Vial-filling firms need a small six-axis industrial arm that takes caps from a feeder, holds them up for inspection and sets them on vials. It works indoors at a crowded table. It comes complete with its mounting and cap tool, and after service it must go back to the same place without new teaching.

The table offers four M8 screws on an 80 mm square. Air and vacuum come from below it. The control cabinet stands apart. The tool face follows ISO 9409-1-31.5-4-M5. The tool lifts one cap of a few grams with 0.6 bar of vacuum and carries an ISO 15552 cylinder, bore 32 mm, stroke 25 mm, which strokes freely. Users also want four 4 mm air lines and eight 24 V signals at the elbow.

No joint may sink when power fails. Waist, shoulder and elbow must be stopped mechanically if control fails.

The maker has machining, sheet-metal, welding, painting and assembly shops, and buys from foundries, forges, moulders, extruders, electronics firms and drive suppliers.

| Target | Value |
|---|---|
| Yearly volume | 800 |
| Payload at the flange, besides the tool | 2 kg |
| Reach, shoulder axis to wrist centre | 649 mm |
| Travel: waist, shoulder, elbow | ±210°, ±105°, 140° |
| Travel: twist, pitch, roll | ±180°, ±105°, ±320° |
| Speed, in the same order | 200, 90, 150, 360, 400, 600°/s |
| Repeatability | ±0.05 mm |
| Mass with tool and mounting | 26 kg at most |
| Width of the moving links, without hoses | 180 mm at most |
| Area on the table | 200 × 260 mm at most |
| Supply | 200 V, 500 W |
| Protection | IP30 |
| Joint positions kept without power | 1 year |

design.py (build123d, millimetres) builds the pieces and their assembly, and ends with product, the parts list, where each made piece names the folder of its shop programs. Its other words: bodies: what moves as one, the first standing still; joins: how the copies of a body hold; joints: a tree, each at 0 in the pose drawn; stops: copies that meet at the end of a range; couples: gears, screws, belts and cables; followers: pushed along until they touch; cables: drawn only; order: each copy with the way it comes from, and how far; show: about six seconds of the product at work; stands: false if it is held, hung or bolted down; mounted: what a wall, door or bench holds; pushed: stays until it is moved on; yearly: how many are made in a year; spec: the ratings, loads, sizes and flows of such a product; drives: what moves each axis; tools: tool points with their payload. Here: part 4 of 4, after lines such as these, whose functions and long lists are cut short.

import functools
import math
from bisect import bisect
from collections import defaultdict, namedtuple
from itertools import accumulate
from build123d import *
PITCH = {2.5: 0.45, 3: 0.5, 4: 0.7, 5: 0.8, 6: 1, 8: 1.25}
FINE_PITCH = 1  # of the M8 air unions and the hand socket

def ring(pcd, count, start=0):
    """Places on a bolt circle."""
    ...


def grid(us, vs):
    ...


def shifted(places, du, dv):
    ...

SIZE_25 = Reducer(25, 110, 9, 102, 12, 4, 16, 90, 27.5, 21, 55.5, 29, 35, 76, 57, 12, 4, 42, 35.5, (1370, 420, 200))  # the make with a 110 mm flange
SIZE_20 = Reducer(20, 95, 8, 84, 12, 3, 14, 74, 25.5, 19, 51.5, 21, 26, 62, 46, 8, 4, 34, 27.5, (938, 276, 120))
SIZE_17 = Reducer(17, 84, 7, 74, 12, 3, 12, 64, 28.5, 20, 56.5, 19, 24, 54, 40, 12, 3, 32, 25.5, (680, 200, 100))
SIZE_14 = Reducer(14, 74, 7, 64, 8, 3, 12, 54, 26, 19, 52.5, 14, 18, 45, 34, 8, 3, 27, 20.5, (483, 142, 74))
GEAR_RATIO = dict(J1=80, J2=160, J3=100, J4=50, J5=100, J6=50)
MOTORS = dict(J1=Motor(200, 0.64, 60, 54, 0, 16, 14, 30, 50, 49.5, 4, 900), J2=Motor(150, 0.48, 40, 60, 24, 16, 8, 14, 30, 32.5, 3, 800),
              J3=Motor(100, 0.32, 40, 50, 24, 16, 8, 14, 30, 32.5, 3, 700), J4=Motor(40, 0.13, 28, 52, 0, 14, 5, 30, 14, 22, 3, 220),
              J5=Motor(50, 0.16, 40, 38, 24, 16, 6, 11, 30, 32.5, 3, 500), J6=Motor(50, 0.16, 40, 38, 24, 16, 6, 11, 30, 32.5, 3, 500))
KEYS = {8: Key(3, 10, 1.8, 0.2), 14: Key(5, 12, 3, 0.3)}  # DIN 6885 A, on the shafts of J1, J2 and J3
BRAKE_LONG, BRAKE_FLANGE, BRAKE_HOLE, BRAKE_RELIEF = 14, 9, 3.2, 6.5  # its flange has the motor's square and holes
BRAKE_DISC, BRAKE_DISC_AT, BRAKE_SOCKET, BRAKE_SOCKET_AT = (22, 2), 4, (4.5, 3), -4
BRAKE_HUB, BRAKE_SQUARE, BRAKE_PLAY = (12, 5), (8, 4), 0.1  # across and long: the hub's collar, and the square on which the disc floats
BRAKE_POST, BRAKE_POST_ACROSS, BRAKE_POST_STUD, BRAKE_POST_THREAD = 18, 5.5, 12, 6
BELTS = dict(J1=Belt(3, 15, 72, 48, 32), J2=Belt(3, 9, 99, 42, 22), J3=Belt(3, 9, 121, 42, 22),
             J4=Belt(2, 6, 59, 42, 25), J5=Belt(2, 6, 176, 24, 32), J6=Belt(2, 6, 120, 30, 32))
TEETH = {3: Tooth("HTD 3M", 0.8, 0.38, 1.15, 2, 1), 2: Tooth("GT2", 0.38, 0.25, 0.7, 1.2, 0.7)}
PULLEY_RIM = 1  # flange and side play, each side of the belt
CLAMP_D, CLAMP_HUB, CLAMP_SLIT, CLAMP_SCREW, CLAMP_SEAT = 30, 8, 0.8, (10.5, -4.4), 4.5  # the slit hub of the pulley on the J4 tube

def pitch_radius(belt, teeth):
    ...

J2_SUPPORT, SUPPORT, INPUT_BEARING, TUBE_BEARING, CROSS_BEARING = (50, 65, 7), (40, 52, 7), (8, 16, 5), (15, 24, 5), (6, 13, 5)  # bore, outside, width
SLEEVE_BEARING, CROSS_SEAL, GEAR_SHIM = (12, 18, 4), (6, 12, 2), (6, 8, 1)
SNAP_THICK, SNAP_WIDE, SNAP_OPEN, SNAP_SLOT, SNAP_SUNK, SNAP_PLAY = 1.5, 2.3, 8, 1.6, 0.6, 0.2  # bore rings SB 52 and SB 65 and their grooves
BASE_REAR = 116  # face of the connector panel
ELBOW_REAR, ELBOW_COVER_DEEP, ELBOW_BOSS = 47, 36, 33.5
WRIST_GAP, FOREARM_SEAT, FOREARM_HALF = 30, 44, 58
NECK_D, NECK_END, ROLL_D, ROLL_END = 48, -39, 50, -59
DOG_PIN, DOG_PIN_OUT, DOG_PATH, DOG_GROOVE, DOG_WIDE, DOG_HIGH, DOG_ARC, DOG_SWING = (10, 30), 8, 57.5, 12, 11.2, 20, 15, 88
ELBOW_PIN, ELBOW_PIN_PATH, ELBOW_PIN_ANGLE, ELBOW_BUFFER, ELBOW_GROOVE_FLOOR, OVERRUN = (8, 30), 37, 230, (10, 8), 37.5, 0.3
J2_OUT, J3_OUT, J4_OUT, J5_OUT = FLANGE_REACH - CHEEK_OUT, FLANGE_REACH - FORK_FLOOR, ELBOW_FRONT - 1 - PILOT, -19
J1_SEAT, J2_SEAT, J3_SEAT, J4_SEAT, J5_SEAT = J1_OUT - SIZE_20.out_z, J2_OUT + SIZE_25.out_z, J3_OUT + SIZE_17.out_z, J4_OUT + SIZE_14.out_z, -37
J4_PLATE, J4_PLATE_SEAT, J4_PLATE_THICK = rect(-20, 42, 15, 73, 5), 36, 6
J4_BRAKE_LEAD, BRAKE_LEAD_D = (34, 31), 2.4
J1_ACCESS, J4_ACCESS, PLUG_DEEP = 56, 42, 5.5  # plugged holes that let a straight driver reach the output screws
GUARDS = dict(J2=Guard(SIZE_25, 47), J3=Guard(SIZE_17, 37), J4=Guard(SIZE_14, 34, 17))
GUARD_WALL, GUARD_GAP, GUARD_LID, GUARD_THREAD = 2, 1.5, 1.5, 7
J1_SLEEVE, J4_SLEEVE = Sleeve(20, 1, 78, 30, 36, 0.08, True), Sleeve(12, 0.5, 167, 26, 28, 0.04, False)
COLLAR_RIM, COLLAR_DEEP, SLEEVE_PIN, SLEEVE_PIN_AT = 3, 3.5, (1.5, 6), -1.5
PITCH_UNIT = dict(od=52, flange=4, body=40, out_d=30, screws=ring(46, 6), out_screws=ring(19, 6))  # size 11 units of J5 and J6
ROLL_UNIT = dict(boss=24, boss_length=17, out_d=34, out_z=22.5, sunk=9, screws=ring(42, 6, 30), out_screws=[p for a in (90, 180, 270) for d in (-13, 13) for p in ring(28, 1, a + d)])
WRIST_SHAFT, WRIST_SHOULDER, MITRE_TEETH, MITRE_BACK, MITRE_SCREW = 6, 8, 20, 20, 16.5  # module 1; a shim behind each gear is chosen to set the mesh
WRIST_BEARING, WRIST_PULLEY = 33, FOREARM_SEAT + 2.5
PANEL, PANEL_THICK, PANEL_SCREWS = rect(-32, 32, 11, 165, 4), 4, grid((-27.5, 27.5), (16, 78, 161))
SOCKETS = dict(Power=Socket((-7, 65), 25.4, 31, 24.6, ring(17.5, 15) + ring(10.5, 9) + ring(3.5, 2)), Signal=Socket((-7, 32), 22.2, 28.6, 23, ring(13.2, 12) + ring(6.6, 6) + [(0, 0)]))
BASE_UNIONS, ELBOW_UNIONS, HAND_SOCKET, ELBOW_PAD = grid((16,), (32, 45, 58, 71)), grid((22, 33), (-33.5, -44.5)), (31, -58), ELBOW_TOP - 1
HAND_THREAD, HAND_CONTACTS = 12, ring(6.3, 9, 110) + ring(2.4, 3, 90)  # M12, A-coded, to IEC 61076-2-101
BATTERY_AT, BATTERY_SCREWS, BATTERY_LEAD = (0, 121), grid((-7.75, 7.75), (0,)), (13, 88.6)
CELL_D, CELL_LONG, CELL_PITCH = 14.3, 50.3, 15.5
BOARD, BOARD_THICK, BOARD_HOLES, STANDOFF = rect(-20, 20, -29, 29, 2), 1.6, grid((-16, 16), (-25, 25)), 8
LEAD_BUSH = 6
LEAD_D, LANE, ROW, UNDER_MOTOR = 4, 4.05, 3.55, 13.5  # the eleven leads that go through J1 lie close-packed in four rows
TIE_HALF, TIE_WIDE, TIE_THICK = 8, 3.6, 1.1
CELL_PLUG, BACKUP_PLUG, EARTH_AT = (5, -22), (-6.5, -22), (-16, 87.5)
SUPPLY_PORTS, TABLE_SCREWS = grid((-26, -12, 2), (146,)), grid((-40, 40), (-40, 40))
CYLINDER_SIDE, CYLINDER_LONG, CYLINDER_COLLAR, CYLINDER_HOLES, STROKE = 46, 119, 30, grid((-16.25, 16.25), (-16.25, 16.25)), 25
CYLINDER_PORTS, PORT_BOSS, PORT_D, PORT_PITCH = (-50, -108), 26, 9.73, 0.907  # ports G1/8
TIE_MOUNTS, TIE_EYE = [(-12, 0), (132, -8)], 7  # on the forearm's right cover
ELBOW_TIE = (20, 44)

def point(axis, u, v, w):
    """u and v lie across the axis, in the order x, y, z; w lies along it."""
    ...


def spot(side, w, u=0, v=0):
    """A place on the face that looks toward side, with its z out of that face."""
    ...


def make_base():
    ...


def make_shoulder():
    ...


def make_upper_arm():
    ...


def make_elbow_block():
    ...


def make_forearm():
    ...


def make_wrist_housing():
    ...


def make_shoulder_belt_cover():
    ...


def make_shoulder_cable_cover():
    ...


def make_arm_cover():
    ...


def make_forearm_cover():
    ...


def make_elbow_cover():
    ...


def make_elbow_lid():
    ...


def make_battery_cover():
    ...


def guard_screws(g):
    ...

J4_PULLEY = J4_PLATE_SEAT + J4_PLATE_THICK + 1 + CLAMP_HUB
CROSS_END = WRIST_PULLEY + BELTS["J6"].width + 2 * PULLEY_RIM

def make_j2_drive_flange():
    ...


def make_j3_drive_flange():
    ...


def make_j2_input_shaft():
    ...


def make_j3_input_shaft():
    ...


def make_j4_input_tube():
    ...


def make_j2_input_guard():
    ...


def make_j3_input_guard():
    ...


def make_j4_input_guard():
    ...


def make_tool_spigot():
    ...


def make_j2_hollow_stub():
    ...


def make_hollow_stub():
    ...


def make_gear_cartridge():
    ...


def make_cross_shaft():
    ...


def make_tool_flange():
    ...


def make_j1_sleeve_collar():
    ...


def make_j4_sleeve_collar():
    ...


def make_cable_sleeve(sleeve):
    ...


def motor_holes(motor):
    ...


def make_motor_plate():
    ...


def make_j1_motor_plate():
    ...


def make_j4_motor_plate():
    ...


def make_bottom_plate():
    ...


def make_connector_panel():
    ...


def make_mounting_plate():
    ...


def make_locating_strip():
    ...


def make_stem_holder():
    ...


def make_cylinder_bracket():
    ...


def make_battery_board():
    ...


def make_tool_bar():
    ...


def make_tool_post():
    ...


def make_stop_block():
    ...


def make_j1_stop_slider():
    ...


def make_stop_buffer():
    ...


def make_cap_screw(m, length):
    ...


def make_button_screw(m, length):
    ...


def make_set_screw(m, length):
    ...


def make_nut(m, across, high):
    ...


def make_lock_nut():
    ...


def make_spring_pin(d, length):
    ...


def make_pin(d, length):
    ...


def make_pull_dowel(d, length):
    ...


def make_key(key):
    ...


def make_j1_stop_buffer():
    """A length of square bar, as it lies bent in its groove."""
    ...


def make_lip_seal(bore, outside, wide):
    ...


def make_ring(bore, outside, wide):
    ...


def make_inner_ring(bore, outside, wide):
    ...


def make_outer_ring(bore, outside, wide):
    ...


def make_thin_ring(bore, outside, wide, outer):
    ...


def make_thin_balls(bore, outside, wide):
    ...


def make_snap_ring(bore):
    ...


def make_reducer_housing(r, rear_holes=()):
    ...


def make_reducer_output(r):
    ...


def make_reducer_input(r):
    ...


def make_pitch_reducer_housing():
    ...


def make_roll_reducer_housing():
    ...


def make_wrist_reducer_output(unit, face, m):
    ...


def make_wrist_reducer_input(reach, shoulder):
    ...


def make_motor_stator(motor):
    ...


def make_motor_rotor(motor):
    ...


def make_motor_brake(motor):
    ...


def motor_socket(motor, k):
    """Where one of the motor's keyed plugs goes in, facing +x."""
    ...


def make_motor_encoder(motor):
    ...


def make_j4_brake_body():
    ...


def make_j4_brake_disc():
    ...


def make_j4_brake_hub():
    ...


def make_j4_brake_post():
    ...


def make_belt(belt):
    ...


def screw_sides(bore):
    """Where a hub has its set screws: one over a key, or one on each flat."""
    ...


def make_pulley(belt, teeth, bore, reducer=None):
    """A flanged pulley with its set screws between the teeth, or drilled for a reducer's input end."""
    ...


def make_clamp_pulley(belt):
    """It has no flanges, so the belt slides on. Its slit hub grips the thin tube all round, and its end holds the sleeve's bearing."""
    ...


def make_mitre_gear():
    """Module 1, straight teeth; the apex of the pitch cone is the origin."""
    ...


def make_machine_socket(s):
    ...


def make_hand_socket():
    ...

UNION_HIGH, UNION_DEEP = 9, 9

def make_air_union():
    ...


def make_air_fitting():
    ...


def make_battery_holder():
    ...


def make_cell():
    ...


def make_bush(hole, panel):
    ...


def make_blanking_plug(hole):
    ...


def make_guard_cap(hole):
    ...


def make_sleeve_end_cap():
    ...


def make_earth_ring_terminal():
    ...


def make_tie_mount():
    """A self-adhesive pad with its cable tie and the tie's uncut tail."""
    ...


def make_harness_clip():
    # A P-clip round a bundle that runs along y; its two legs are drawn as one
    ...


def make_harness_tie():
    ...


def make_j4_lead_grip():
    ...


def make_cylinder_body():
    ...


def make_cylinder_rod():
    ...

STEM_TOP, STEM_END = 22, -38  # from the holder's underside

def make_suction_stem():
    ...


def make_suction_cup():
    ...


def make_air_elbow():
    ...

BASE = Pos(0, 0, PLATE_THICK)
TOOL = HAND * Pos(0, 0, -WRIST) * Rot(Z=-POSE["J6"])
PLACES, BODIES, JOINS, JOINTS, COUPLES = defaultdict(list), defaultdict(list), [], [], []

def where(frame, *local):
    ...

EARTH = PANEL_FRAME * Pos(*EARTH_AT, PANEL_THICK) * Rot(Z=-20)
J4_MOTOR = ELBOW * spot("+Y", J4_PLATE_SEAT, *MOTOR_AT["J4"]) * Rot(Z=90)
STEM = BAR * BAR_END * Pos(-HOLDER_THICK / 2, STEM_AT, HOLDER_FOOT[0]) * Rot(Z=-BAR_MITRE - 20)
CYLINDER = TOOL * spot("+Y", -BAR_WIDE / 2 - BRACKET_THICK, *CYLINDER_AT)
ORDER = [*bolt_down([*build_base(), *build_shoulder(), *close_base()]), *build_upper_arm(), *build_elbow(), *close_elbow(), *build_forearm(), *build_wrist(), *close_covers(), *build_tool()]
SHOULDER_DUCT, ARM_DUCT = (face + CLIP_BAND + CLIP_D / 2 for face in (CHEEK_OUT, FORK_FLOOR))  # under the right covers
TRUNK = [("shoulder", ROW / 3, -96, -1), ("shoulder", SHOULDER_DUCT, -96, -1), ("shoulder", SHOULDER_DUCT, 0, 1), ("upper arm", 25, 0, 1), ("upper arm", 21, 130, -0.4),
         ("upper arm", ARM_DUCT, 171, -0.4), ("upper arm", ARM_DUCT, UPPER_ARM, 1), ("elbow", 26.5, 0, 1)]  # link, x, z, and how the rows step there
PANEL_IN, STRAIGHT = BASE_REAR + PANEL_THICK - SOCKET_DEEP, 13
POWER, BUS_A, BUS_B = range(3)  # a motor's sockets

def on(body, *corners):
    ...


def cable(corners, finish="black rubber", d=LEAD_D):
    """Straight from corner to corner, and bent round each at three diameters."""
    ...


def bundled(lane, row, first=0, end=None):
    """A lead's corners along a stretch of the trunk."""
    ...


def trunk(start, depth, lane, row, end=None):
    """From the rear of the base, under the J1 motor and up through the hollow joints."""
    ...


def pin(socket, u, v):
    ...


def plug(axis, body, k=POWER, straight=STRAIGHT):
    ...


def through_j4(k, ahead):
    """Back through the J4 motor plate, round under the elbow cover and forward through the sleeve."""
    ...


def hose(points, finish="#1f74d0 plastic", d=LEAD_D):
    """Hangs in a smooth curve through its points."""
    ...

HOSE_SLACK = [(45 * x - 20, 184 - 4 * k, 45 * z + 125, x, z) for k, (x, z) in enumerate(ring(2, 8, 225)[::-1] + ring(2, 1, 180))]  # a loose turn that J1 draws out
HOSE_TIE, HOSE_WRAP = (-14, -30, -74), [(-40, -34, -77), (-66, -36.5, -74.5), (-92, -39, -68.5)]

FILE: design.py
def tool_hose(k, end, *tail):
    """From its port in the mounting plate, up behind the arm, along the forearm and in a loop to the tool. It slides in its ties."""
    (a, b), (x, y), side, rear = ring(1.16 * LEAD_D, 3, 90)[k], SUPPLY_PORTS[k], FOREARM_HALF + TIE_EYE, ELBOW_REAR + ELBOW_COVER_DEEP + TIE_EYE
    (front_y, front_z), (back_y, back_z), (u, v) = *TIE_MOUNTS, ELBOW_TIE
    return hose([*on("base", (x, y, UNION_HIGH - 4), (x, y, 24), (-50 - 1.5 * b, y + 24 + 1.5 * a, 72), *[(p + b * out, q + a, r + b * up) for p, q, r, out, up in HOSE_SLACK],
                     (-22, 150 + a, 156 + b), (45, 147 + a, 124 + b), (82, 138 + a, 123 + b), (98 - b, 132 + a, 142)),
                 *on("shoulder", (62 - b, 130 + a, -90), (22 - b, 140 + a, 20)), *on("upper arm", (6 - b, 72 + a, 290)),
                 *on("elbow", *[(u - b, rear + a, v + up) for up in (-20, 0, 20)], (u - 10 - b, 70 + 0.7 * a, 96 + 0.7 * a),
                     (-12 - b, -45, 102 + a), (22 - 0.7 * b, -102 - 0.7 * b, 97 + a), (58 - b, -136 - 0.5 * a, 70 + 0.9 * a)),
                 *on("forearm", *[(side - b, *p) for p in ((back_y + 22, back_z + 2 + a), (back_y, back_z + a), (back_y - 22, back_z + a), (front_y + 14, front_z + a), (front_y, front_z + a), (front_y - 10, front_z - 1 + a), (front_y - 26 - a, -26))]),
                 *on("flange", (48 - b, -22 - a, 0), (26 - 0.7 * b, -24 - a, -44 + 0.7 * b), *[(p, q - a, r + b) for p, q, r in (HOSE_TIE, *HOSE_WRAP)], *tail),
                 *[("flange", (end * Pos(0, 0, z)).position) for z in (8, -6)]])


AIR_LANES = [(1, -0.5, 0, 1, 18), (2, 0, 1, 3, 26), (3, 0.5, 0, 0, 30), (4, 1, 1, 2, 34)]  # depth, lane, row, the elbow's union, and where the tube turns up to it
BACKUP_LEADS = [(-0.9, "red plastic"), (0.9, "black plastic")]
CELL_LEADS = [(-0.7, 0.7, -3, "red plastic"), (-0.7, -0.7, -1, "red plastic"), (0.7, 0.7, 1, "red plastic"), (0.7, -0.7, 3, "black plastic")]  # place in the bush, and in the plug
PLUG_FACE = BASE_REAR + PANEL_THICK - STANDOFF - BOARD_THICK


def up_to(place, row, low, end):
    """Inside the boss of the elbow's stop, past the J4 guard and up to the roof."""
    x, y = place
    return on("elbow", (TRUNK[-1][1] + row * LANE, y, low), (x, y, 70), (x, y, end))


def power_leads():
    x, _, z = pin("Power", -9, 0)
    return [on("base", (x, PANEL_IN, z), (x, PANEL_IN - STRAIGHT, z)) + plug("J1", "base"),
            trunk(pin("Power", -6, -5), 1, -1, -1, 1) + on("shoulder", (20, -LANE, -92.5)) + plug("J2", "shoulder"),
            trunk(pin("Power", -3, -9), 0, -1.5, 0, 4) + on("upper arm", (23.5, -8, 70)) + plug("J3", "upper arm", POWER, 50),
            trunk(pin("Power", -1, -2), 2, 0, -1) + on("elbow", (24, -18, -28), (10, -40, -6)) + plug("J4", "elbow"),
            trunk(pin("Power", -1, 5), 3, 1, -1) + through_j4(2, 8) + plug("J5", "forearm"),
            trunk(pin("Power", 6, 4), 4, 1.5, 0) + through_j4(0, 14) + on("forearm", (-20, 182, -26), (-26, 122, -26)) + plug("J6", "forearm")]


def j4_brake_lead():
    """The brake pair leaves the J4 power lead at the motor's plug, and runs back through the motor plate to its own keyed plug."""
    motor, (x, z) = MOTORS["J4"], J4_BRAKE_LEAD
    branch = J4_MOTOR * Pos(*motor_socket(motor, POWER)) * Pos(0, 0, (LEAD_D + BRAKE_LEAD_D) / 2)
    socket = PLACES["J4 brake body"][0] * Pos(motor.square / 2 + 1, BRAKE_SOCKET_AT, BRAKE_FLANGE / 2)
    return [*(("elbow", (branch * Pos(out, 0, 0)).position) for out in (0, 8)), *on("elbow", (x, J4_PLATE_SEAT - 6, z), (x, J4_PULLEY + 6, z)),
            *(("elbow", (socket * Pos(out, 0, 0)).position) for out in (5, 0))]


def signal_leads():
    """The encoder bus, from motor to motor, and the hand cable."""
    x, _, z = pin("Signal", -7, 1)
    leaving_j1 = tuple(plug("J1", "base", BUS_B)[1][1] - BASE.position)
    return [on("base", (x, PANEL_IN, z), (x, PANEL_IN - 8, z)) + plug("J1", "base", BUS_A, 8),
            trunk(leaving_j1, 2, -0.5, -2, 0) + on("shoulder", (-5 * ROW / 3, -LANE / 2, -80.5)) + plug("J2", "shoulder", BUS_A),
            plug("J2", "shoulder", BUS_B)[::-1] + on("shoulder", (SHOULDER_DUCT - ROW, -LANE, -80.5)) + bundled(-1, -1, 2, 4) + on("upper arm", (18, -11, 70)) + plug("J3", "upper arm", BUS_A, 40),
            plug("J3", "upper arm", BUS_B)[::-1] + on("upper arm", (ARM_DUCT - ROW, -10, 144), (ARM_DUCT - ROW, -9, 175), (ARM_DUCT - ROW, -LANE, 205)) + bundled(-1, -1, 6)
            + on("elbow", (24, -36, -14), (8, -56, 10)) + plug("J4", "elbow", BUS_B),
            plug("J4", "elbow", BUS_A)[::-1] + through_j4(1, 16) + plug("J5", "forearm", BUS_B),
            plug("J5", "forearm", BUS_A)[::-1] + on("forearm", (-2, 181, -26), (-8, 122, -26)) + plug("J6", "forearm", BUS_A),
            trunk(pin("Signal", 6, 3), 0, -1, 1) + up_to(HAND_SOCKET, 1, 2, ELBOW_PAD - 8)]


def harness():
    tubes = [trunk((x, PANEL_IN - 1, z), depth, lane, row) + up_to(ELBOW_UNIONS[union], row, low, ELBOW_PAD - UNION_DEEP) for (x, z), (depth, lane, row, union, low) in zip(BASE_UNIONS, AIR_LANES)]
    (hole_x, hole_z), ((cell_x, cell_z), (out_x, out_z)) = BATTERY_LEAD, shifted([CELL_PLUG, BACKUP_PLUG], *BATTERY_AT)
    outer, inner = BASE_REAR + PANEL_THICK + 6, PLUG_FACE - 12
    cells = [cable(on("base", (hole_x + u, outer - v, BATTERY_AT[1] - CELL_LONG / 2 - 2.5), (hole_x + u, outer - v, hole_z + v), (hole_x + u, inner + v, hole_z + v),
                      (cell_x + s, inner + v, cell_z), (cell_x + s, PLUG_FACE, cell_z)), finish, 1.2) for u, v, s, finish in CELL_LEADS]
    (x, _, z), (u, _, v), behind = pin("Signal", -3, 8), pin("Power", -5, 9), PANEL_IN - 5
    backup = [cable(on("base", (out_x + s, PLUG_FACE, out_z), (out_x + s, inner, out_z), (s - 20, inner + 4, 76), (s - 20, behind, 54), (x + s, behind, z), (x + s, PANEL_IN, z)), finish, 1.2) for s, finish in BACKUP_LEADS]
    earth = cable([("base", (EARTH * Pos(out, 0, 1.8)).position) for out in (12, 19)] + on("base", (2, inner + 1, v + 7), (u, inner + 1, v), (u, PANEL_IN, v)), "#9bb52a plastic", 2.2)
    return [*map(cable, power_leads()), cable(j4_brake_lead(), d=BRAKE_LEAD_D), *(cable(lead, "grey rubber") for lead in signal_leads()),
            *(cable(tube, "white plastic") for tube in tubes), *cells, *backup, earth]


CABLES = [*harness(),
          tool_hose(0, STEM * spot("+X", 13, 0, STEM_TOP + 7), (-104, -42, -60), (-109, -43, -36)),
          tool_hose(1, CYLINDER * spot("+Y", PORT_BOSS + 14, 0, CYLINDER_PORTS[0]), (-128, -54, -52)),
          tool_hose(2, CYLINDER * spot("+Y", PORT_BOSS + 14, 0, CYLINDER_PORTS[1]), (-126, -72, -56), (-139, -108, -32)),
          hose(on("flange", *HOSE_WRAP), "#d9d2c0 plastic", 10),  # spiral wrap round the three
          *(hose(on("flange", (x + TIE_WIDE / 2, y, z), (x - TIE_WIDE / 2, y, z)), "white plastic", 11.5) for x, y, z in (HOSE_TIE, *HOSE_WRAP[::2]))]


def copies(piece, shape):
    return [place * shape for place in PLACES[piece]]


def made(material, finish, *names):
    return {name: {"folder": name.lower().replace(" ", "_"), "material": material, "finish": finish} for name in names}


def unit(name, material, finish, grams, **more):
    return {"bought": name, "material": material, "finish": finish, "grams": grams, **more}


def threads(m, places, start, end, axis="Z", male=False, fine=None):
    return [{"male": male, "d": m, "pitch": fine or PITCH[m], "from": list(point(axis, *p, start)), "to": list(point(axis, *p, end))} for p in places]


def reducer_pieces(axis, name, grams, out_threads, in_threads=(), rear_threads=(), finish="grey steel"):
    return {f"{axis} reducer housing": unit(name, "alloy steel", finish, grams[0], threads=list(rear_threads)),
            f"{axis} reducer output": unit(name, "bearing steel", "bright steel", grams[1], threads=out_threads),
            f"{axis} reducer wave generator": unit(name, "alloy steel", "bright steel", grams[2], threads=list(in_threads))}


def hollow_reducer_pieces(axis, r, rated, make=""):
    low = r.out_z + 1 - r.length
    return reducer_pieces(axis, f"strain wave reducer, hollow unit {r.size}, {GEAR_RATIO[axis]} to 1, {rated} N m, bore {r.bore}{make}", r.grams,
                          threads(r.out_m, ring(r.out_pcd, r.out_screws), r.out_z, r.out_z - 1.7 * r.out_m), threads(3, ring(r.in_pcd, 6), low, low + 5),
                          threads(3, guard_screws(GUARDS[axis]), -r.depth, GUARD_THREAD - r.depth) if axis in GUARDS else ())


def motor_pieces(axis, m):
    name = (f"AC servo motor {m.watts} W, 200 V, {m.torque} N m, 6000 rpm, {m.square} square, shaft {m.shaft} with {'keyway' if m.shaft in KEYS else 'two flats'}, absolute bus encoder"
            + f", 24 V holding brake {m.torque} N m" * bool(m.brake))
    brake = 170 * bool(m.brake)
    pieces = {f"{axis} motor stator": unit(name, "electrical steel", "black paint", round(0.7 * (m.grams - brake)), threads=threads(m.m, motor_holes(m), 0, -7)),
              f"{axis} motor rotor": unit(name, "steel", "bright steel", round(0.22 * (m.grams - brake))),
              f"{axis} motor encoder": unit(name, "PBT-GF30", "dark grey plastic", round(0.08 * (m.grams - brake)))}
    return pieces | ({f"{axis} motor brake": unit(name, "steel", "grey steel", brake)} if brake else {})


def set_screw_threads(bore, middle, r):
    return [thread for side in screw_sides(bore) for thread in threads(3, [(0, middle)], bore / 2, r, side[-1])]


def pulley_piece(belt, teeth, bore, bolted=False):
    r, wide = pitch_radius(belt, teeth), belt.width + 2 * PULLEY_RIM
    return unit(f"hubless flanged timing pulley {TEETH[belt.pitch].name}, {teeth} teeth, {belt.width} mm belt, bore {bore}" + ", six holes" * bolted + ", keyway" * (bore in KEYS),
                "aluminium 6061", "aluminium", round(0.0085 * wide * (r * r - bore * bore / 4), 1), threads=[] if bolted else set_screw_threads(bore, wide / 2, r))


def bearing_pieces(piece, name, **more):
    return {f"{piece} {part} ring": {"bought": name, **more} for part in ("outer", "inner")}


def thin_bearing_pieces(piece, name, grams):
    return {f"{piece} outer ring": unit(name, "bearing steel", "ground steel", grams[0]), f"{piece} inner ring": unit(name, "bearing steel", "ground steel", grams[1]),
            f"{piece} balls": unit(name, "steel balls in a brass cage", "brass", grams[2])}


def drive(axis, rated, peak, speed, **more):
    return {"joint": axis, "by": [f"{axis} motor stator-1", f"{axis} motor rotor-1"], "rated": rated, "peak": peak, "speed": speed, "brake": bool(MOTORS[axis].brake), **more}


if __name__ == "__main__":
    assembly = Compound(children=[
        *copies("Base", make_base()),  # Base
        *copies("J1 reducer housing", make_reducer_housing(SIZE_20)),  # J1 reducer housing
        *copies("J1 reducer output", make_reducer_output(SIZE_20)),  # J1 reducer output
        *copies("J1 reducer wave generator", make_reducer_input(SIZE_20)),  # J1 reducer wave generator
        *copies("Screw M3x14, thread lock", make_cap_screw(3, 14)),  # Screw M3x14, thread lock
        *copies("Pulley 3M 48", make_pulley(BELTS["J1"], 48, 22, SIZE_20)),  # Pulley 3M 48
        *copies("Screw M3x20, thread lock", make_cap_screw(3, 20)),  # Screw M3x20, thread lock
        *copies("J1 motor stator", make_motor_stator(MOTORS["J1"])),  # J1 motor stator
        *copies("J1 motor rotor", make_motor_rotor(MOTORS["J1"])),  # J1 motor rotor
        *copies("J1 motor encoder", make_motor_encoder(MOTORS["J1"])),  # J1 motor encoder
        *copies("J1 motor plate", make_j1_motor_plate()),  # J1 motor plate
        *copies("Screw M4x8, thread lock", make_cap_screw(4, 8)),  # Screw M4x8, thread lock
        *copies("Pulley 3M 32", make_pulley(BELTS["J1"], 32, 14)),  # Pulley 3M 32
        *copies("Parallel key 5x12", make_key(KEYS[14])),  # Parallel key 5x12
        *copies("Parallel key 3x10", make_key(KEYS[8])),  # Parallel key 3x10
        *copies("Set screw M3x3, thread lock", make_set_screw(3, 3)),  # Set screw M3x3, thread lock
        *copies("Set screw M3x4, thread lock", make_set_screw(3, 4)),  # Set screw M3x4, thread lock
        *copies("Screw M4x10, thread lock", make_cap_screw(4, 10)),  # Screw M4x10, thread lock
        *copies("J1 belt", make_belt(BELTS["J1"])),  # J1 belt
        *copies("Connector panel", make_connector_panel()),  # Connector panel
        *copies("Standoff", make_ring(3, 4.2, STANDOFF)),  # Standoff
        *copies("Power socket", make_machine_socket(SOCKETS["Power"])),  # Power socket
        *copies("Signal socket", make_machine_socket(SOCKETS["Signal"])),  # Signal socket
        *copies("Button screw M3x6, nylon patch", make_button_screw(3, 6)),  # Button screw M3x6, nylon patch
        *copies("Air union", make_air_union()),  # Air union
        *copies("Union nut", make_nut(8, 10, 3)),  # Union nut
        *copies("Battery lead bush", make_bush(LEAD_BUSH, PANEL_THICK)),  # Battery lead bush
        *copies("Earth ring terminal", make_earth_ring_terminal()),  # Earth ring terminal
        *copies("Earth lock washer", make_ring(4.1, 7, 1.2)),  # Earth lock washer
        *copies("Earth screw", make_cap_screw(4, 6)),  # Earth screw
        *copies("Battery board", make_battery_board()),  # Battery board
        *copies("Battery holder", make_battery_holder()),  # Battery holder
        *copies("Screw M3x10, thread lock", make_cap_screw(3, 10)),  # Screw M3x10, thread lock
        *copies("Encoder battery", make_cell()),  # Encoder battery
        *copies("Battery cover", make_battery_cover()),  # Battery cover
        *copies("Bottom plate", make_bottom_plate()),  # Bottom plate
        *copies("Harness tie", make_harness_tie()),  # Harness tie
        *copies("J1 stop slider", make_j1_stop_slider()),  # J1 stop slider
        *copies("J1 stop buffer", make_j1_stop_buffer()),  # J1 stop buffer
        *copies("Mounting plate", make_mounting_plate()),  # Mounting plate
        *copies("Locating strip", make_locating_strip()),  # Locating strip
        *copies("Screw M5x12, thread lock", make_cap_screw(5, 12)),  # Screw M5x12, thread lock
        *copies("Washer M8", make_ring(8.4, 16, 1.6)),  # Washer M8
        *copies("Foot bolt, thread lock", make_cap_screw(8, 25)),  # Foot bolt, thread lock
        *copies("Shoulder", make_shoulder()),  # Shoulder
        *copies("J1 stop pin", make_pin(*DOG_PIN)),  # J1 stop pin
        *copies("Stop block", make_stop_block()),  # Stop block
        *copies("Stop screw, thread lock", make_cap_screw(4, 10)),  # Stop screw, thread lock
        *copies("Stop buffer", make_stop_buffer()),  # Stop buffer
        *copies("J1 sleeve collar", make_j1_sleeve_collar()),  # J1 sleeve collar
        *copies("J1 cable sleeve", make_cable_sleeve(J1_SLEEVE)),  # J1 cable sleeve
        *copies("Sleeve pin", make_spring_pin(*SLEEVE_PIN)),  # Sleeve pin
        *copies("Shoulder blanking cap", make_blanking_plug(J1_ACCESS)),  # Shoulder blanking cap
        *copies("Upper arm", make_upper_arm()),  # Upper arm
        *copies("J2 reducer housing", make_reducer_housing(SIZE_25, guard_screws(GUARDS["J2"]))),  # J2 reducer housing
        *copies("J2 input guard", make_j2_input_guard()),  # J2 input guard
        *copies("J2 guard cap", make_guard_cap(GUARDS["J2"].room)),  # J2 guard cap
        *copies("J2 reducer output", make_reducer_output(SIZE_25)),  # J2 reducer output
        *copies("J2 reducer wave generator", make_reducer_input(SIZE_25)),  # J2 reducer wave generator
        *copies("J2 support bearing outer ring", make_thin_ring(*J2_SUPPORT, outer=True)),  # J2 support bearing outer ring
        *copies("J2 support bearing inner ring", make_thin_ring(*J2_SUPPORT, outer=False)),  # J2 support bearing inner ring
        *copies("J2 support bearing balls", make_thin_balls(*J2_SUPPORT)),  # J2 support bearing balls
        *copies("J2 snap ring", make_snap_ring(J2_SUPPORT[1])),  # J2 snap ring
        *copies("J2 drive flange", make_j2_drive_flange()),  # J2 drive flange
        *copies("Input bearing outer ring", make_outer_ring(*INPUT_BEARING)),  # Input bearing outer ring
        *copies("Input bearing inner ring", make_inner_ring(*INPUT_BEARING)),  # Input bearing inner ring
        *copies("Screw M4x12, thread lock", make_cap_screw(4, 12)),  # Screw M4x12, thread lock
        *copies("J2 input shaft", make_j2_input_shaft()),  # J2 input shaft
        *copies("Screw M3x8, thread lock", make_cap_screw(3, 8)),  # Screw M3x8, thread lock
        *copies("Pulley 3M 42", make_pulley(BELTS["J2"], 42, 8)),  # Pulley 3M 42
        *copies("J2 hollow stub", make_j2_hollow_stub()),  # J2 hollow stub
        *copies("J2 motor stator", make_motor_stator(MOTORS["J2"])),  # J2 motor stator
        *copies("J2 motor rotor", make_motor_rotor(MOTORS["J2"])),  # J2 motor rotor
        *copies("J2 motor encoder", make_motor_encoder(MOTORS["J2"])),  # J2 motor encoder
        *copies("J2 motor brake", make_motor_brake(MOTORS["J2"])),  # J2 motor brake
        *copies("Motor plate", make_motor_plate()),  # Motor plate
        *copies("Pulley 3M 22", make_pulley(BELTS["J2"], 22, 8)),  # Pulley 3M 22
        *copies("J2 belt", make_belt(BELTS["J2"])),  # J2 belt
        *copies("Elbow block", make_elbow_block()),  # Elbow block
        *copies("J3 reducer housing", make_reducer_housing(SIZE_17, guard_screws(GUARDS["J3"]))),  # J3 reducer housing
        *copies("J3 input guard", make_j3_input_guard()),  # J3 input guard
        *copies("J3 guard cap", make_guard_cap(GUARDS["J3"].room)),  # J3 guard cap
        *copies("J3 reducer output", make_reducer_output(SIZE_17)),  # J3 reducer output
        *copies("J3 reducer wave generator", make_reducer_input(SIZE_17)),  # J3 reducer wave generator
        *copies("Screw M3x12, thread lock", make_cap_screw(3, 12)),  # Screw M3x12, thread lock
        *copies("Support bearing outer ring", make_thin_ring(*SUPPORT, outer=True)),  # Support bearing outer ring
        *copies("Support bearing inner ring", make_thin_ring(*SUPPORT, outer=False)),  # Support bearing inner ring
        *copies("Support bearing balls", make_thin_balls(*SUPPORT)),  # Support bearing balls
        *copies("J3 snap ring", make_snap_ring(SUPPORT[1])),  # J3 snap ring
        *copies("Hand socket", make_hand_socket()),  # Hand socket
        *copies("J4 reducer housing", make_reducer_housing(SIZE_14, guard_screws(GUARDS["J4"]))),  # J4 reducer housing
        *copies("J4 input guard", make_j4_input_guard()),  # J4 input guard
        *copies("J4 reducer output", make_reducer_output(SIZE_14)),  # J4 reducer output
        *copies("J4 reducer wave generator", make_reducer_input(SIZE_14)),  # J4 reducer wave generator
        *copies("J4 input tube", make_j4_input_tube()),  # J4 input tube
        *copies("J4 motor plate", make_j4_motor_plate()),  # J4 motor plate
        *copies("Tube bearing outer ring", make_outer_ring(*TUBE_BEARING)),  # Tube bearing outer ring
        *copies("Tube bearing inner ring", make_inner_ring(*TUBE_BEARING)),  # Tube bearing inner ring
        *copies("Washer M3", make_ring(3.2, 7, 0.5)),  # Washer M3
        *copies("J4 motor stator", make_motor_stator(MOTORS["J4"])),  # J4 motor stator
        *copies("J4 motor rotor", make_motor_rotor(MOTORS["J4"])),  # J4 motor rotor
        *copies("J4 motor encoder", make_motor_encoder(MOTORS["J4"])),  # J4 motor encoder
        *copies("Screw M2.5x10, thread lock", make_cap_screw(2.5, 10)),  # Screw M2.5x10, thread lock
        *copies("Pulley GT2 25", make_pulley(BELTS["J4"], 25, 5)),  # Pulley GT2 25
        *copies("Pulley GT2 42", make_clamp_pulley(BELTS["J4"])),  # Pulley GT2 42
        *copies("Sleeve bearing outer ring", make_outer_ring(*SLEEVE_BEARING)),  # Sleeve bearing outer ring
        *copies("Sleeve bearing inner ring", make_inner_ring(*SLEEVE_BEARING)),  # Sleeve bearing inner ring
        *copies("J4 belt", make_belt(BELTS["J4"])),  # J4 belt
        *copies("J4 brake post, thread lock", make_j4_brake_post()),  # J4 brake post, thread lock
        *copies("J4 brake hub", make_j4_brake_hub()),  # J4 brake hub
        *copies("J4 brake body", make_j4_brake_body()),  # J4 brake body
        *copies("J4 brake disc", make_j4_brake_disc()),  # J4 brake disc
        *copies("J4 lead bush", make_bush(LEAD_BUSH, J4_PLATE_THICK)),  # J4 lead bush
        *copies("J3 drive flange", make_j3_drive_flange()),  # J3 drive flange
        *copies("J3 input shaft", make_j3_input_shaft()),  # J3 input shaft
        *copies("J3 stop pin", make_pull_dowel(*ELBOW_PIN)),  # J3 stop pin
        *copies("J3 stop buffer", make_pin(*ELBOW_BUFFER)),  # J3 stop buffer
        *copies("Hollow stub", make_hollow_stub()),  # Hollow stub
        *copies("J3 motor stator", make_motor_stator(MOTORS["J3"])),  # J3 motor stator
        *copies("J3 motor rotor", make_motor_rotor(MOTORS["J3"])),  # J3 motor rotor
        *copies("J3 motor encoder", make_motor_encoder(MOTORS["J3"])),  # J3 motor encoder
        *copies("J3 motor brake", make_motor_brake(MOTORS["J3"])),  # J3 motor brake
        *copies("J3 belt", make_belt(BELTS["J3"])),  # J3 belt
        *copies("Forearm", make_forearm()),  # Forearm
        *copies("J4 sleeve collar", make_j4_sleeve_collar()),  # J4 sleeve collar
        *copies("J4 cable sleeve", make_cable_sleeve(J4_SLEEVE)),  # J4 cable sleeve
        *copies("J4 lead grip", make_j4_lead_grip()),  # J4 lead grip
        *copies("Sleeve end cap", make_sleeve_end_cap()),  # Sleeve end cap
        *copies("Forearm blanking cap", make_blanking_plug(J4_ACCESS)),  # Forearm blanking cap
        *copies("Wrist housing", make_wrist_housing()),  # Wrist housing
        *copies("Grease plug", make_set_screw(4, 4)),  # Grease plug
        *copies("J5 reducer housing", make_pitch_reducer_housing()),  # J5 reducer housing
        *copies("J5 reducer output", make_wrist_reducer_output(PITCH_UNIT, J5_OUT - J5_SEAT, 3)),  # J5 reducer output
        *copies("J5 reducer wave generator", make_wrist_reducer_input(CROSS_END + J5_SEAT, WRIST_PULLEY + J5_SEAT)),  # J5 reducer wave generator
        *copies("J6 reducer housing", make_roll_reducer_housing()),  # J6 reducer housing
        *copies("J6 reducer output", make_wrist_reducer_output(ROLL_UNIT, ROLL_UNIT["out_z"], 2.5)),  # J6 reducer output
        *copies("J6 reducer wave generator", make_wrist_reducer_input(30, -NECK_END - MITRE_BACK - GEAR_SHIM[2])),  # J6 reducer wave generator
        *copies("Mitre gear", make_mitre_gear()),  # Mitre gear
        *copies("Gear shim", make_ring(*GEAR_SHIM)),  # Gear shim
        *copies("Screw M2.5x16, thread lock", make_cap_screw(2.5, 16)),  # Screw M2.5x16, thread lock
        *copies("Tool flange", make_tool_flange()),  # Tool flange
        *copies("Cross shaft", make_cross_shaft()),  # Cross shaft
        *copies("Gear cartridge", make_gear_cartridge()),  # Gear cartridge
        *copies("Cross shaft seal", make_lip_seal(*CROSS_SEAL)),  # Cross shaft seal
        *copies("Cross shaft bearing outer ring", make_outer_ring(*CROSS_BEARING)),  # Cross shaft bearing outer ring
        *copies("Cross shaft bearing inner ring", make_inner_ring(*CROSS_BEARING)),  # Cross shaft bearing inner ring
        *copies("Pulley GT2 24", make_pulley(BELTS["J5"], 24, 6)),  # Pulley GT2 24
        *copies("J5 motor stator", make_motor_stator(MOTORS["J5"])),  # J5 motor stator
        *copies("J5 motor rotor", make_motor_rotor(MOTORS["J5"])),  # J5 motor rotor

        *copies("J5 motor encoder", make_motor_encoder(MOTORS["J5"])),  # J5 motor encoder
        *copies("J5 motor brake", make_motor_brake(MOTORS["J5"])),  # J5 motor brake
        *copies("Pulley GT2 30", make_pulley(BELTS["J6"], 30, 6)),  # Pulley GT2 30
        *copies("Pulley GT2 32", make_pulley(BELTS["J5"], 32, 6)),  # Pulley GT2 32
        *copies("J5 belt", make_belt(BELTS["J5"])),  # J5 belt
        *copies("J6 motor stator", make_motor_stator(MOTORS["J6"])),  # J6 motor stator
        *copies("J6 motor rotor", make_motor_rotor(MOTORS["J6"])),  # J6 motor rotor
        *copies("J6 motor encoder", make_motor_encoder(MOTORS["J6"])),  # J6 motor encoder
        *copies("J6 motor brake", make_motor_brake(MOTORS["J6"])),  # J6 motor brake
        *copies("J6 belt", make_belt(BELTS["J6"])),  # J6 belt
        *copies("Harness clip", make_harness_clip()),  # Harness clip
        *copies("Washer M5", make_ring(5.3, 10, 1)),  # Washer M5
        *copies("Lock washer M5", make_ring(5.1, 9.2, 1.2)),  # Lock washer M5
        *copies("Clip screw", make_button_screw(5, 10)),  # Clip screw
        *copies("Shoulder belt cover", make_shoulder_belt_cover()),  # Shoulder belt cover
        *copies("Cover screw, nylon patch", make_cap_screw(3, 8)),  # Cover screw, nylon patch
        *copies("Shoulder cable cover", make_shoulder_cable_cover()),  # Shoulder cable cover
        *copies("Elbow cover", make_elbow_cover()),  # Elbow cover
        *copies("Elbow lid", make_elbow_lid()),  # Elbow lid
        *copies("Arm cover", make_arm_cover()),  # Arm cover
        *copies("Forearm cover", make_forearm_cover()),  # Forearm cover
        *copies("Tie mount", make_tie_mount()),  # Tie mount
        *copies("Tool bar", make_tool_bar()),  # Tool bar
        *copies("Tool spigot", make_tool_spigot()),  # Tool spigot
        *copies("Dowel pin", make_pin(5, 12)),  # Dowel pin
        *copies("Stem holder", make_stem_holder()),  # Stem holder
        *copies("Screw M4x16, thread lock", make_cap_screw(4, 16)),  # Screw M4x16, thread lock
        *copies("Suction stem", make_suction_stem()),  # Suction stem
        *copies("Lock nut M6", make_lock_nut()),  # Lock nut M6
        *copies("Suction cup", make_suction_cup()),  # Suction cup
        *copies("Air elbow", make_air_elbow()),  # Air elbow
        *copies("Tool post", make_tool_post()),  # Tool post
        *copies("Post screw, thread lock", make_button_screw(4, 12)),  # Post screw, thread lock
        *copies("Air cylinder body", make_cylinder_body()),  # Air cylinder body
        *copies("Air cylinder rod", make_cylinder_rod()),  # Air cylinder rod
        *copies("Cylinder bracket", make_cylinder_bracket()),  # Cylinder bracket
        *copies("Screw M6x12, thread lock", make_cap_screw(6, 12)),  # Screw M6x12, thread lock
        *copies("Air fitting", make_air_fitting()),  # Air fitting
        *copies("Tool screw, thread lock", make_cap_screw(5, 16)),  # Tool screw, thread lock
    ])

CYLINDER_NAME = "ISO air cylinder 32 x 25, magnetic piston, 483 N at 6 bar"
BRAKE_NAME = "spring-applied holding brake 0.13 N m, 24 V, 3.6 W, 6000 rpm, flange 28 square, 14 long, for a square hub of 8"
product = {
    "name": "Six-axis small industrial robot arm, 2 kg payload, 649 mm reach",
    "yearly": 800,
    "pieces": {
        **made("aluminium A356", "#f1eee6 paint", "Base", "Shoulder", "Upper arm", "Elbow block", "Forearm", "Wrist housing"),
        **made("ABS", "#f1eee6 plastic", "Shoulder belt cover", "Shoulder cable cover", "Arm cover", "Elbow cover", "Elbow lid", "Forearm cover", "Battery cover"),
        **made("steel C45", "blackened steel", "J2 drive flange", "J3 drive flange", "J2 input shaft", "J3 input shaft", "J4 input tube", "J2 hollow stub", "Hollow stub", "Gear cartridge", "Cross shaft", "Tool flange"),
        **made("aluminium 6061-T6", "aluminium", "J1 sleeve collar", "J4 sleeve collar", "J2 input guard", "J3 input guard", "J4 input guard", "J4 motor plate", "Mounting plate", "Locating strip"),
        **made("acetal (POM)", "white plastic", "J1 cable sleeve"),
        **made("steel DC01", "zinc steel", "Motor plate", "J1 motor plate", "Bottom plate"),
        **made("mild steel S235", "zinc steel", "Connector panel", "J1 stop slider"),
        **made("steel C45", "#b39a3e zinc steel", "Stop block"),
        **made("rubber NBR", "#7d6a24 rubber", "Stop buffer"),
        **made("stainless steel 304", "stainless steel", "J4 cable sleeve", "Tool bar", "Tool spigot", "Tool post", "Stem holder", "Cylinder bracket"),
        **made("FR4", "green plastic", "Battery board"),
        **hollow_reducer_pieces("J1", SIZE_20, 34), **hollow_reducer_pieces("J2", SIZE_25, 67, ", flange 110"),
        **hollow_reducer_pieces("J3", SIZE_17, 24), **hollow_reducer_pieces("J4", SIZE_14, 5.4),
        **reducer_pieces("J5", "strain wave reducer, flanged unit 11 with input shaft and crossed roller bearing, 100 to 1, 5 N m", (135, 60, 28),
                         threads(3, PITCH_UNIT["out_screws"], J5_OUT - J5_SEAT, J5_OUT - J5_SEAT - 5.5)),
        **reducer_pieces("J6", "strain wave reducer, unit 11 with input shaft and crossed roller bearing, 50 to 1, 3.5 N m", (170, 80, 30),
                         threads(2.5, ROLL_UNIT["out_screws"], ROLL_UNIT["out_z"], ROLL_UNIT["out_z"] - 5.5), finish="#5a524a steel"),
        **{name: piece for axis, m in MOTORS.items() for name, piece in motor_pieces(axis, m).items()},
        "J4 brake body": unit(BRAKE_NAME, "steel", "grey steel", 50), "J4 brake disc": unit(BRAKE_NAME, "steel disc with linings", "black linings", 3),
        "J4 brake hub": unit("square hub for holding brake, 8 across flats, bore 5, two set screws", "steel C45", "blackened steel", 4,
                             threads=set_screw_threads(MOTORS["J4"].shaft, BRAKE_HUB[1] / 2, BRAKE_HUB[0] / 2)),
        "J4 brake post, thread lock": unit(f"male-female hexagon standoff M3 x {BRAKE_POST} + {BRAKE_POST_STUD}, {BRAKE_POST_ACROSS} across flats, steel", "steel", "zinc steel", 4,
                                           threads=threads(3, [(0, 0)], 0, -BRAKE_POST_STUD, male=True) + threads(3, [(0, 0)], BRAKE_POST, BRAKE_POST - BRAKE_POST_THREAD)),
        **{f"{axis} belt": unit(f"timing belt {TEETH[b.pitch].name}, {b.pitch} mm pitch, {b.width} wide, endless, {b.teeth * b.pitch} long, {b.teeth} teeth", "rubber", "black rubber",
                                round(0.0007 * b.teeth * b.pitch ** 2 * b.width, 1), flexible=True) for axis, b in BELTS.items()},
        "Pulley 3M 48": pulley_piece(BELTS["J1"], 48, 22, bolted=True), "Pulley 3M 32": pulley_piece(BELTS["J1"], 32, 14),
        "Pulley 3M 42": pulley_piece(BELTS["J2"], 42, 8), "Pulley 3M 22": pulley_piece(BELTS["J2"], 22, 8), "Pulley GT2 25": pulley_piece(BELTS["J4"], 25, 5),
        "Pulley GT2 42": unit("timing pulley GT2 with clamping hub, 42 teeth, 6 mm belt, no flanges, stepped bore 15 and 18", "aluminium 6061", "aluminium", 16, threads=threads(3, [CLAMP_SCREW], -CLAMP_SLIT / 2, -9, "Y")),
        "Pulley GT2 24": pulley_piece(BELTS["J5"], 24, 6), "Pulley GT2 30": pulley_piece(BELTS["J6"], 30, 6), "Pulley GT2 32": pulley_piece(BELTS["J5"], 32, 6),
        "Mitre gear": unit("mitre gear, module 1, 20 teeth, bore 6, hardened", "hardened steel", "blackened steel", 17, threads=set_screw_threads(WRIST_SHAFT, MITRE_SCREW, 8)),
        "Gear shim": unit("inner ring spacer 6 x 8, ground, chosen from 0.8 to 1.2 thick in steps of 0.05", "stainless steel", "ground steel", 0.2),
        "Cross shaft seal": unit("rotary lip seal G 6 x 12 x 2, for grease, 10 m/s", "rubber NBR", "black rubber", 0.4),
        **{f"Parallel key {k.side}x{k.length}": unit(f"parallel key DIN6885 A {k.side} x {k.side} x {k.length}, steel C45", "steel C45", "bright steel", round(0.0073 * k.side ** 2 * k.length, 2)) for k in KEYS.values()},
        **bearing_pieces("Sleeve bearing", "ball bearing 6701 ZZ, 12 x 18 x 4, 0.9 kN", material="bearing steel", finish="ground steel", grams=1.5),
        **thin_bearing_pieces("J2 support bearing", "thin section bearing 50 x 65 x 7, radial, 6.1 kN, 6810 ZZ, greased for life", (23.6, 20.7, 6.9)),
        **thin_bearing_pieces("Support bearing", "thin section bearing 40 x 52 x 7, radial, 3.4 kN, 6808 ZZ, greased for life", (15.1, 13.3, 3.5)),
        **{f"{axis} snap ring": unit(f"bore circlip without lugs, SB {bore} x {SNAP_THICK}, groove {bore + 2 * SNAP_SUNK} x {SNAP_SLOT}", "spring steel", "blackened spring steel", grams, flexible=True)
           for axis, bore, grams in (("J2", J2_SUPPORT[1], 5.2), ("J3", SUPPORT[1], 4.1))},
        **bearing_pieces("Input bearing", "BEARING 688"), **bearing_pieces("Tube bearing", "BEARING 6802"), **bearing_pieces("Cross shaft bearing", "BEARING 686"),
        **{name: {"bought": name.split(",")[0].replace("Screw", "ISO4762")} for name in PLACES if name.startswith("Screw")},
        "Foot bolt, thread lock": {"bought": "ISO4762 M8x25", "finish": "zinc steel"}, "Tool screw, thread lock": {"bought": "ISO4762 M5x16", "finish": "zinc steel"},
        "Cover screw, nylon patch": {"bought": "ISO4762 M3x8"}, "Button screw M3x6, nylon patch": {"bought": "ISO7380 M3x6"},  # liquid lock would crack the plastics
        "Post screw, thread lock": {"bought": "ISO7380 M4x12"}, "Clip screw": {"bought": "ISO7380 M5x10"},
        "Set screw M3x3, thread lock": {"bought": "ISO4026 M3x3"}, "Set screw M3x4, thread lock": {"bought": "ISO4026 M3x4"}, "Grease plug": {"bought": "ISO4026 M4x4"},
        "Washer M8": {"bought": "ISO7089 M8"}, "Washer M5": {"bought": "ISO7089 M5"}, "Washer M3": {"bought": "ISO7089 M3"}, "Lock nut M6": {"bought": "ISO7040 M6"}, "Standoff": {"bought": "STANDOFF M3x8"},
        "Dowel pin": {"bought": "ISO2338 5x12"}, "Stop screw, thread lock": {"bought": "ISO4762 M4x10", "finish": "zinc steel"},
        "J1 stop pin": unit("hardened dowel pin 10 m6 x 30, steel, ISO 8734", "hardened steel, 60 HRC", "ground steel", 18.5),
        "J3 stop pin": unit("hardened pull dowel 8 m6 x 30, steel, ISO 8735", "hardened steel, 60 HRC", "ground steel", 10.5),
        "J1 stop buffer": unit("polyurethane buffer bar 10 x 10, cut 55 long, 65 Shore D", "TPU", "#c98a2b plastic", 6.6),
        "J3 stop buffer": unit("polyurethane buffer rod 10, cut 8 long, 70 Shore D", "TPU", "#c98a2b plastic", 0.7),
        # The split lock washers are drawn as closed rings, pressed flat
        "Lock washer M5": unit("spring lock washer M5, DIN 127 B, 5.1 x 9.2 x 1.2", "spring steel", "zinc steel", 0.4),
        "Earth lock washer": unit("spring lock washer M4, DIN 7980, square section, 4.1 x 7 x 1.2", "spring steel", "zinc steel", 0.2),
        "Sleeve pin": unit("slotted spring pin ISO 8752 1.5 x 6, heavy duty, 1.58 kN", "spring steel", "oiled spring steel", 0.05, flexible=True),
        "Harness clip": unit("nylon P-clip 16 mm, 12 wide, M5, black", "PA6", "black plastic", 1.6),
        "Harness tie": unit("cable tie 3.6 x 140, nylon, 180 N", "PA6", "black plastic", 0.5, flexible=True),
        "J4 lead grip": unit("slit cable grip insert for three 4 mm cables, bore 11", "rubber NBR", "black rubber", 0.8),
        "J4 lead bush": unit("slit snap-in cable bush, hole 6, panel 6", "PA6", "black plastic", 0.1, flexible=True),
        "Sleeve end cap": unit("push-on edge protector for 12 mm tube", "TPE", "black plastic", 0.2),
        "Encoder battery": unit("primary cell ER6, size AA, 3.6 V, 2 Ah, encoder backup", "steel", "#5b3f8c plastic", 16),
        "Battery holder": unit("battery holder 3 x AA, spring contacts, a plus lead from each cell and a common minus, keyed plug", "PP", "black plastic", 14),
        "Power socket": unit("bayonet receptacle MIL-DTL-26482, square flange, shell 16, 26 contacts, 600 V, 7.5 A", "aluminium", "nickel", 24),
        "Signal socket": unit("bayonet receptacle MIL-DTL-26482, square flange, shell 14, 19 contacts, 600 V, 7.5 A", "aluminium", "nickel", 19),
        "Earth screw": {"bought": "ISO4762 M4x6"}, "Earth ring terminal": unit("crimp ring terminal M4, 1.5 mm2, protective earth", "copper", "tin", 0.8),
        "Battery lead bush": unit("snap-in cable bush, hole 6, panel 4", "PA6", "black plastic", 0.1, flexible=True),
        **{f"{axis} guard cap": unit(f"push-in cap with springy ribs, hole {GUARDS[axis].room}", "PA6", "black plastic", grams, flexible=True) for axis, grams in (("J2", 4), ("J3", 3))},
        "Shoulder blanking cap": unit("ribbed push-in blanking cap, hole 56", "TPE", "#f1eee6 plastic", 4),
        "Forearm blanking cap": unit("ribbed push-in blanking cap, hole 42", "TPE", "#f1eee6 plastic", 2.5),
        "Hand socket": unit("circular connector M12 A, 12 pins, panel thread M12 x 1, hand inputs and outputs, 30 V, 1.5 A", "brass", "nickel", 12, threads=threads(HAND_THREAD, [(0, 0)], 0, -8, male=True, fine=FINE_PITCH)),
        "Air union": unit("push-in bulkhead union M8 x 1, 4 mm tube, 10 bar", "brass", "nickel", 6, threads=threads(8, [(0, 0)], 0, -UNION_DEEP, male=True, fine=FINE_PITCH)),
        "Union nut": unit("panel nut M8 x 1, 10 across flats", "brass", "nickel", 1, threads=threads(8, [(0, 0)], 0, 3, fine=FINE_PITCH)),
        "Air fitting": unit("push-in pneumatic fitting R1/8, 4 mm tube, straight, 10 across flats, 10 bar", "brass", "brass", 9, threads=threads(PORT_D, [(0, 0)], 0, -6, male=True, fine=PORT_PITCH)),
        "Air elbow": unit("push-in elbow M3, 4 mm tube, swivelling, 10 bar", "brass", "nickel", 4, threads=threads(3, [(0, 0)], 0, -3, male=True)),
        "Suction stem": unit("vacuum cup holder, bulkhead stem M6", "brass", "nickel", 18,
                             threads=threads(6, [(0, 0)], 0, STEM_TOP, male=True) + threads(3, [(0, 0)], STEM_TOP, STEM_TOP - 4) + threads(5, [(0, 0)], STEM_END, STEM_END + 4.5)),
        "Suction cup": unit("vacuum suction cup 12 mm, nitrile, M5 male, 3.8 N", "rubber NBR", "black rubber", 3, threads=threads(5, [(0, 0)], 0, 4, male=True)),
        "Air cylinder body": unit(CYLINDER_NAME, "aluminium", "#b5aa9c anodised aluminium", 340,
                                  threads=threads(6, CYLINDER_HOLES, 0, -16) + threads(PORT_D, grid((0,), CYLINDER_PORTS), PORT_BOSS, PORT_BOSS - 8, "Y", fine=PORT_PITCH)),
        "Air cylinder rod": unit(CYLINDER_NAME, "chromed steel C45", "chrome", 120),
        "Tie mount": unit("self-adhesive tie mount 20 x 20 with cable tie", "PA6", "white plastic", 1.5),
    },
    "bodies": dict(BODIES),
    "joins": JOINS,
    "joints": JOINTS,
    # The controller limits each axis. J1, through this slider, meets its buffers 2 degrees past its range, and J2 and J3 just past theirs.
    # J5 meets the forearm's nose 2 degrees past. J4 and J6 have no stops.
    "stops": [{"joint": "stop slider", "at": end, "between": ["J1 stop slider-1", f"J1 stop buffer-{k}"]} for k, end in ((1, DOG_SWING), (2, -DOG_SWING))],
    "couples": COUPLES,
    "followers": [{"joint": "stop slider", "between": ["J1 stop slider-1", "J1 stop pin-1"], "pushed": True}],
    # Rated torques are the reducers'. The motors give them with half lost in belt and reducer, up to 3000 rpm; top speeds are for short moves and ask 4500 to 5800 rpm.
    "drives": [drive("J1", 34, 74, 225), drive("J2", 67, 150, 105), drive("J3", 24, 54, 165), drive("J4", 5.4, 18, 412, brake=True), drive("J5", 5, 11, 450),
               drive("J6", 3.5, 8.3, 720, **{"with": "J5"}),
               {"joint": "cylinder", "by": ["Air cylinder body-1", "Air cylinder rod-1"], "rated": 345, "peak": 400, "speed": 300}],  # at 5 bar
    "tools": [{"on": "Tool flange-1", "at": where(TOOL), "payload_kg": 2}],  # the arm's rating, at its flange; this cell's cup lifts one vial cap of a few grams
    # The controller is a cabinet of its own; every rail ends at one of the two sockets in the base. Power: 18 phases, 5 brake feeds, 2 brake returns, earth. Signal: bus, screen, backup, 10 hand cores.
    #   Motor power: six 200 V three-phase servo amplifiers, one to each motor. Rated 1.6 A at most; peak: J1 5.2 A, J2 4 A, J3 2.5 A, J4 1.5 A, J5 and J6 2.4 A.
    #     Each motor has a sheathed 4 mm lead of its own: four ETFE cores of 0.35 mm2 (1.2 across, 600 V, 6 A) and a brake pair (0.85 across); 7.5 A contacts.
    #   Brakes: 24 V, from the controller's five brake outputs, each with its varistor: 0.3 A each to J2, J3, J5 and J6, and 0.15 A to J4; they shut without power.
    #     Each is on the brake pair of its motor's lead; that of J4 goes on from the motor's plug as a sheathed 2.4 mm lead.
    #     The returns are spliced behind the socket: J2 and J3 on one contact (0.6 A), J4 to J6 on the other (0.75 A).
    #   Encoders: 5 V, 0.1 A each. One screened and sheathed 4 mm bus of three twisted pairs (supply, serial data, backup) goes from motor to motor, in six plugged lengths.
    #   Encoder backup: 3.6 V, 0.1 mA each, from three cells, each by its own lead and diode, through the fused battery board to the encoder cores.
    #   Hand inputs and outputs: 24 V, 1 A, from the controller's hand interface to the socket on the elbow: 24 V on 1, 0 V on 2, inputs on 3 to 6, outputs on 7 to 10.
    #   Stop button and door switch: on the controller and its pendant; their two channels drop the amplifiers' contactors and the brake supply.
    #   Earth: to its own screw on the panel, and with each motor's leads to that motor's frame and link.
    # In order: the power leads of J1 to J6, the J4 brake lead, the six lengths of the bus, the hand cable, four air tubes, the cell and backup leads, the earth wire,
    # and the tool's three hoses with their wrap and ties.
    # The arm has no fan. The hoses' valves and vacuum ejector belong to the cell, under its table
    "cables": CABLES,
    "order": ORDER,
    "show": [
        {"move": {"J1": 75, "J2": 48, "J3": -13, "J5": -35, "J6": -60}, "seconds": 1.2},
        {"move": {"J2": 66, "J3": -9, "J5": -57}, "seconds": 0.6},
        {"move": {"J2": 40, "J3": -30, "J5": -10}, "seconds": 0.6},
        {"move": {"J1": 20, "J2": 33, "J3": -50, "J4": 90, "J5": -125, "J6": -180, "cylinder": STROKE}, "seconds": 1.2},
        {"move": {"J1": -25, "J2": 58, "J3": -26, "J4": 0, "J5": -32, "J6": -25, "cylinder": 0}, "seconds": 1.2},
        {"move": {"J2": 74, "J3": -23, "J5": -51}, "seconds": 0.6},
        {"move": {"J1": 0, "J2": 0, "J3": 0, "J5": 0, "J6": 0}, "seconds": 1}],
    "stands": False,
    "mounted": ["Mounting plate-1"],  # by four countersunk M8 screws of the table, which are left out
    "spec": {"grams": 23000, "volts": 200, "watts": 500, "ip": 30,  # 21 kg of robot; tool and mounting plate are estimated at 2 kg
             "flows": [{"of": "air", "bar": 0.6, "in": where(STEM, 0, 0, STEM_END - 8), "out": where(STEM, 8, 0, STEM_TOP + 7), "bore": 1.2}]},  # a vacuum: 0.6 bar under the room's air
}
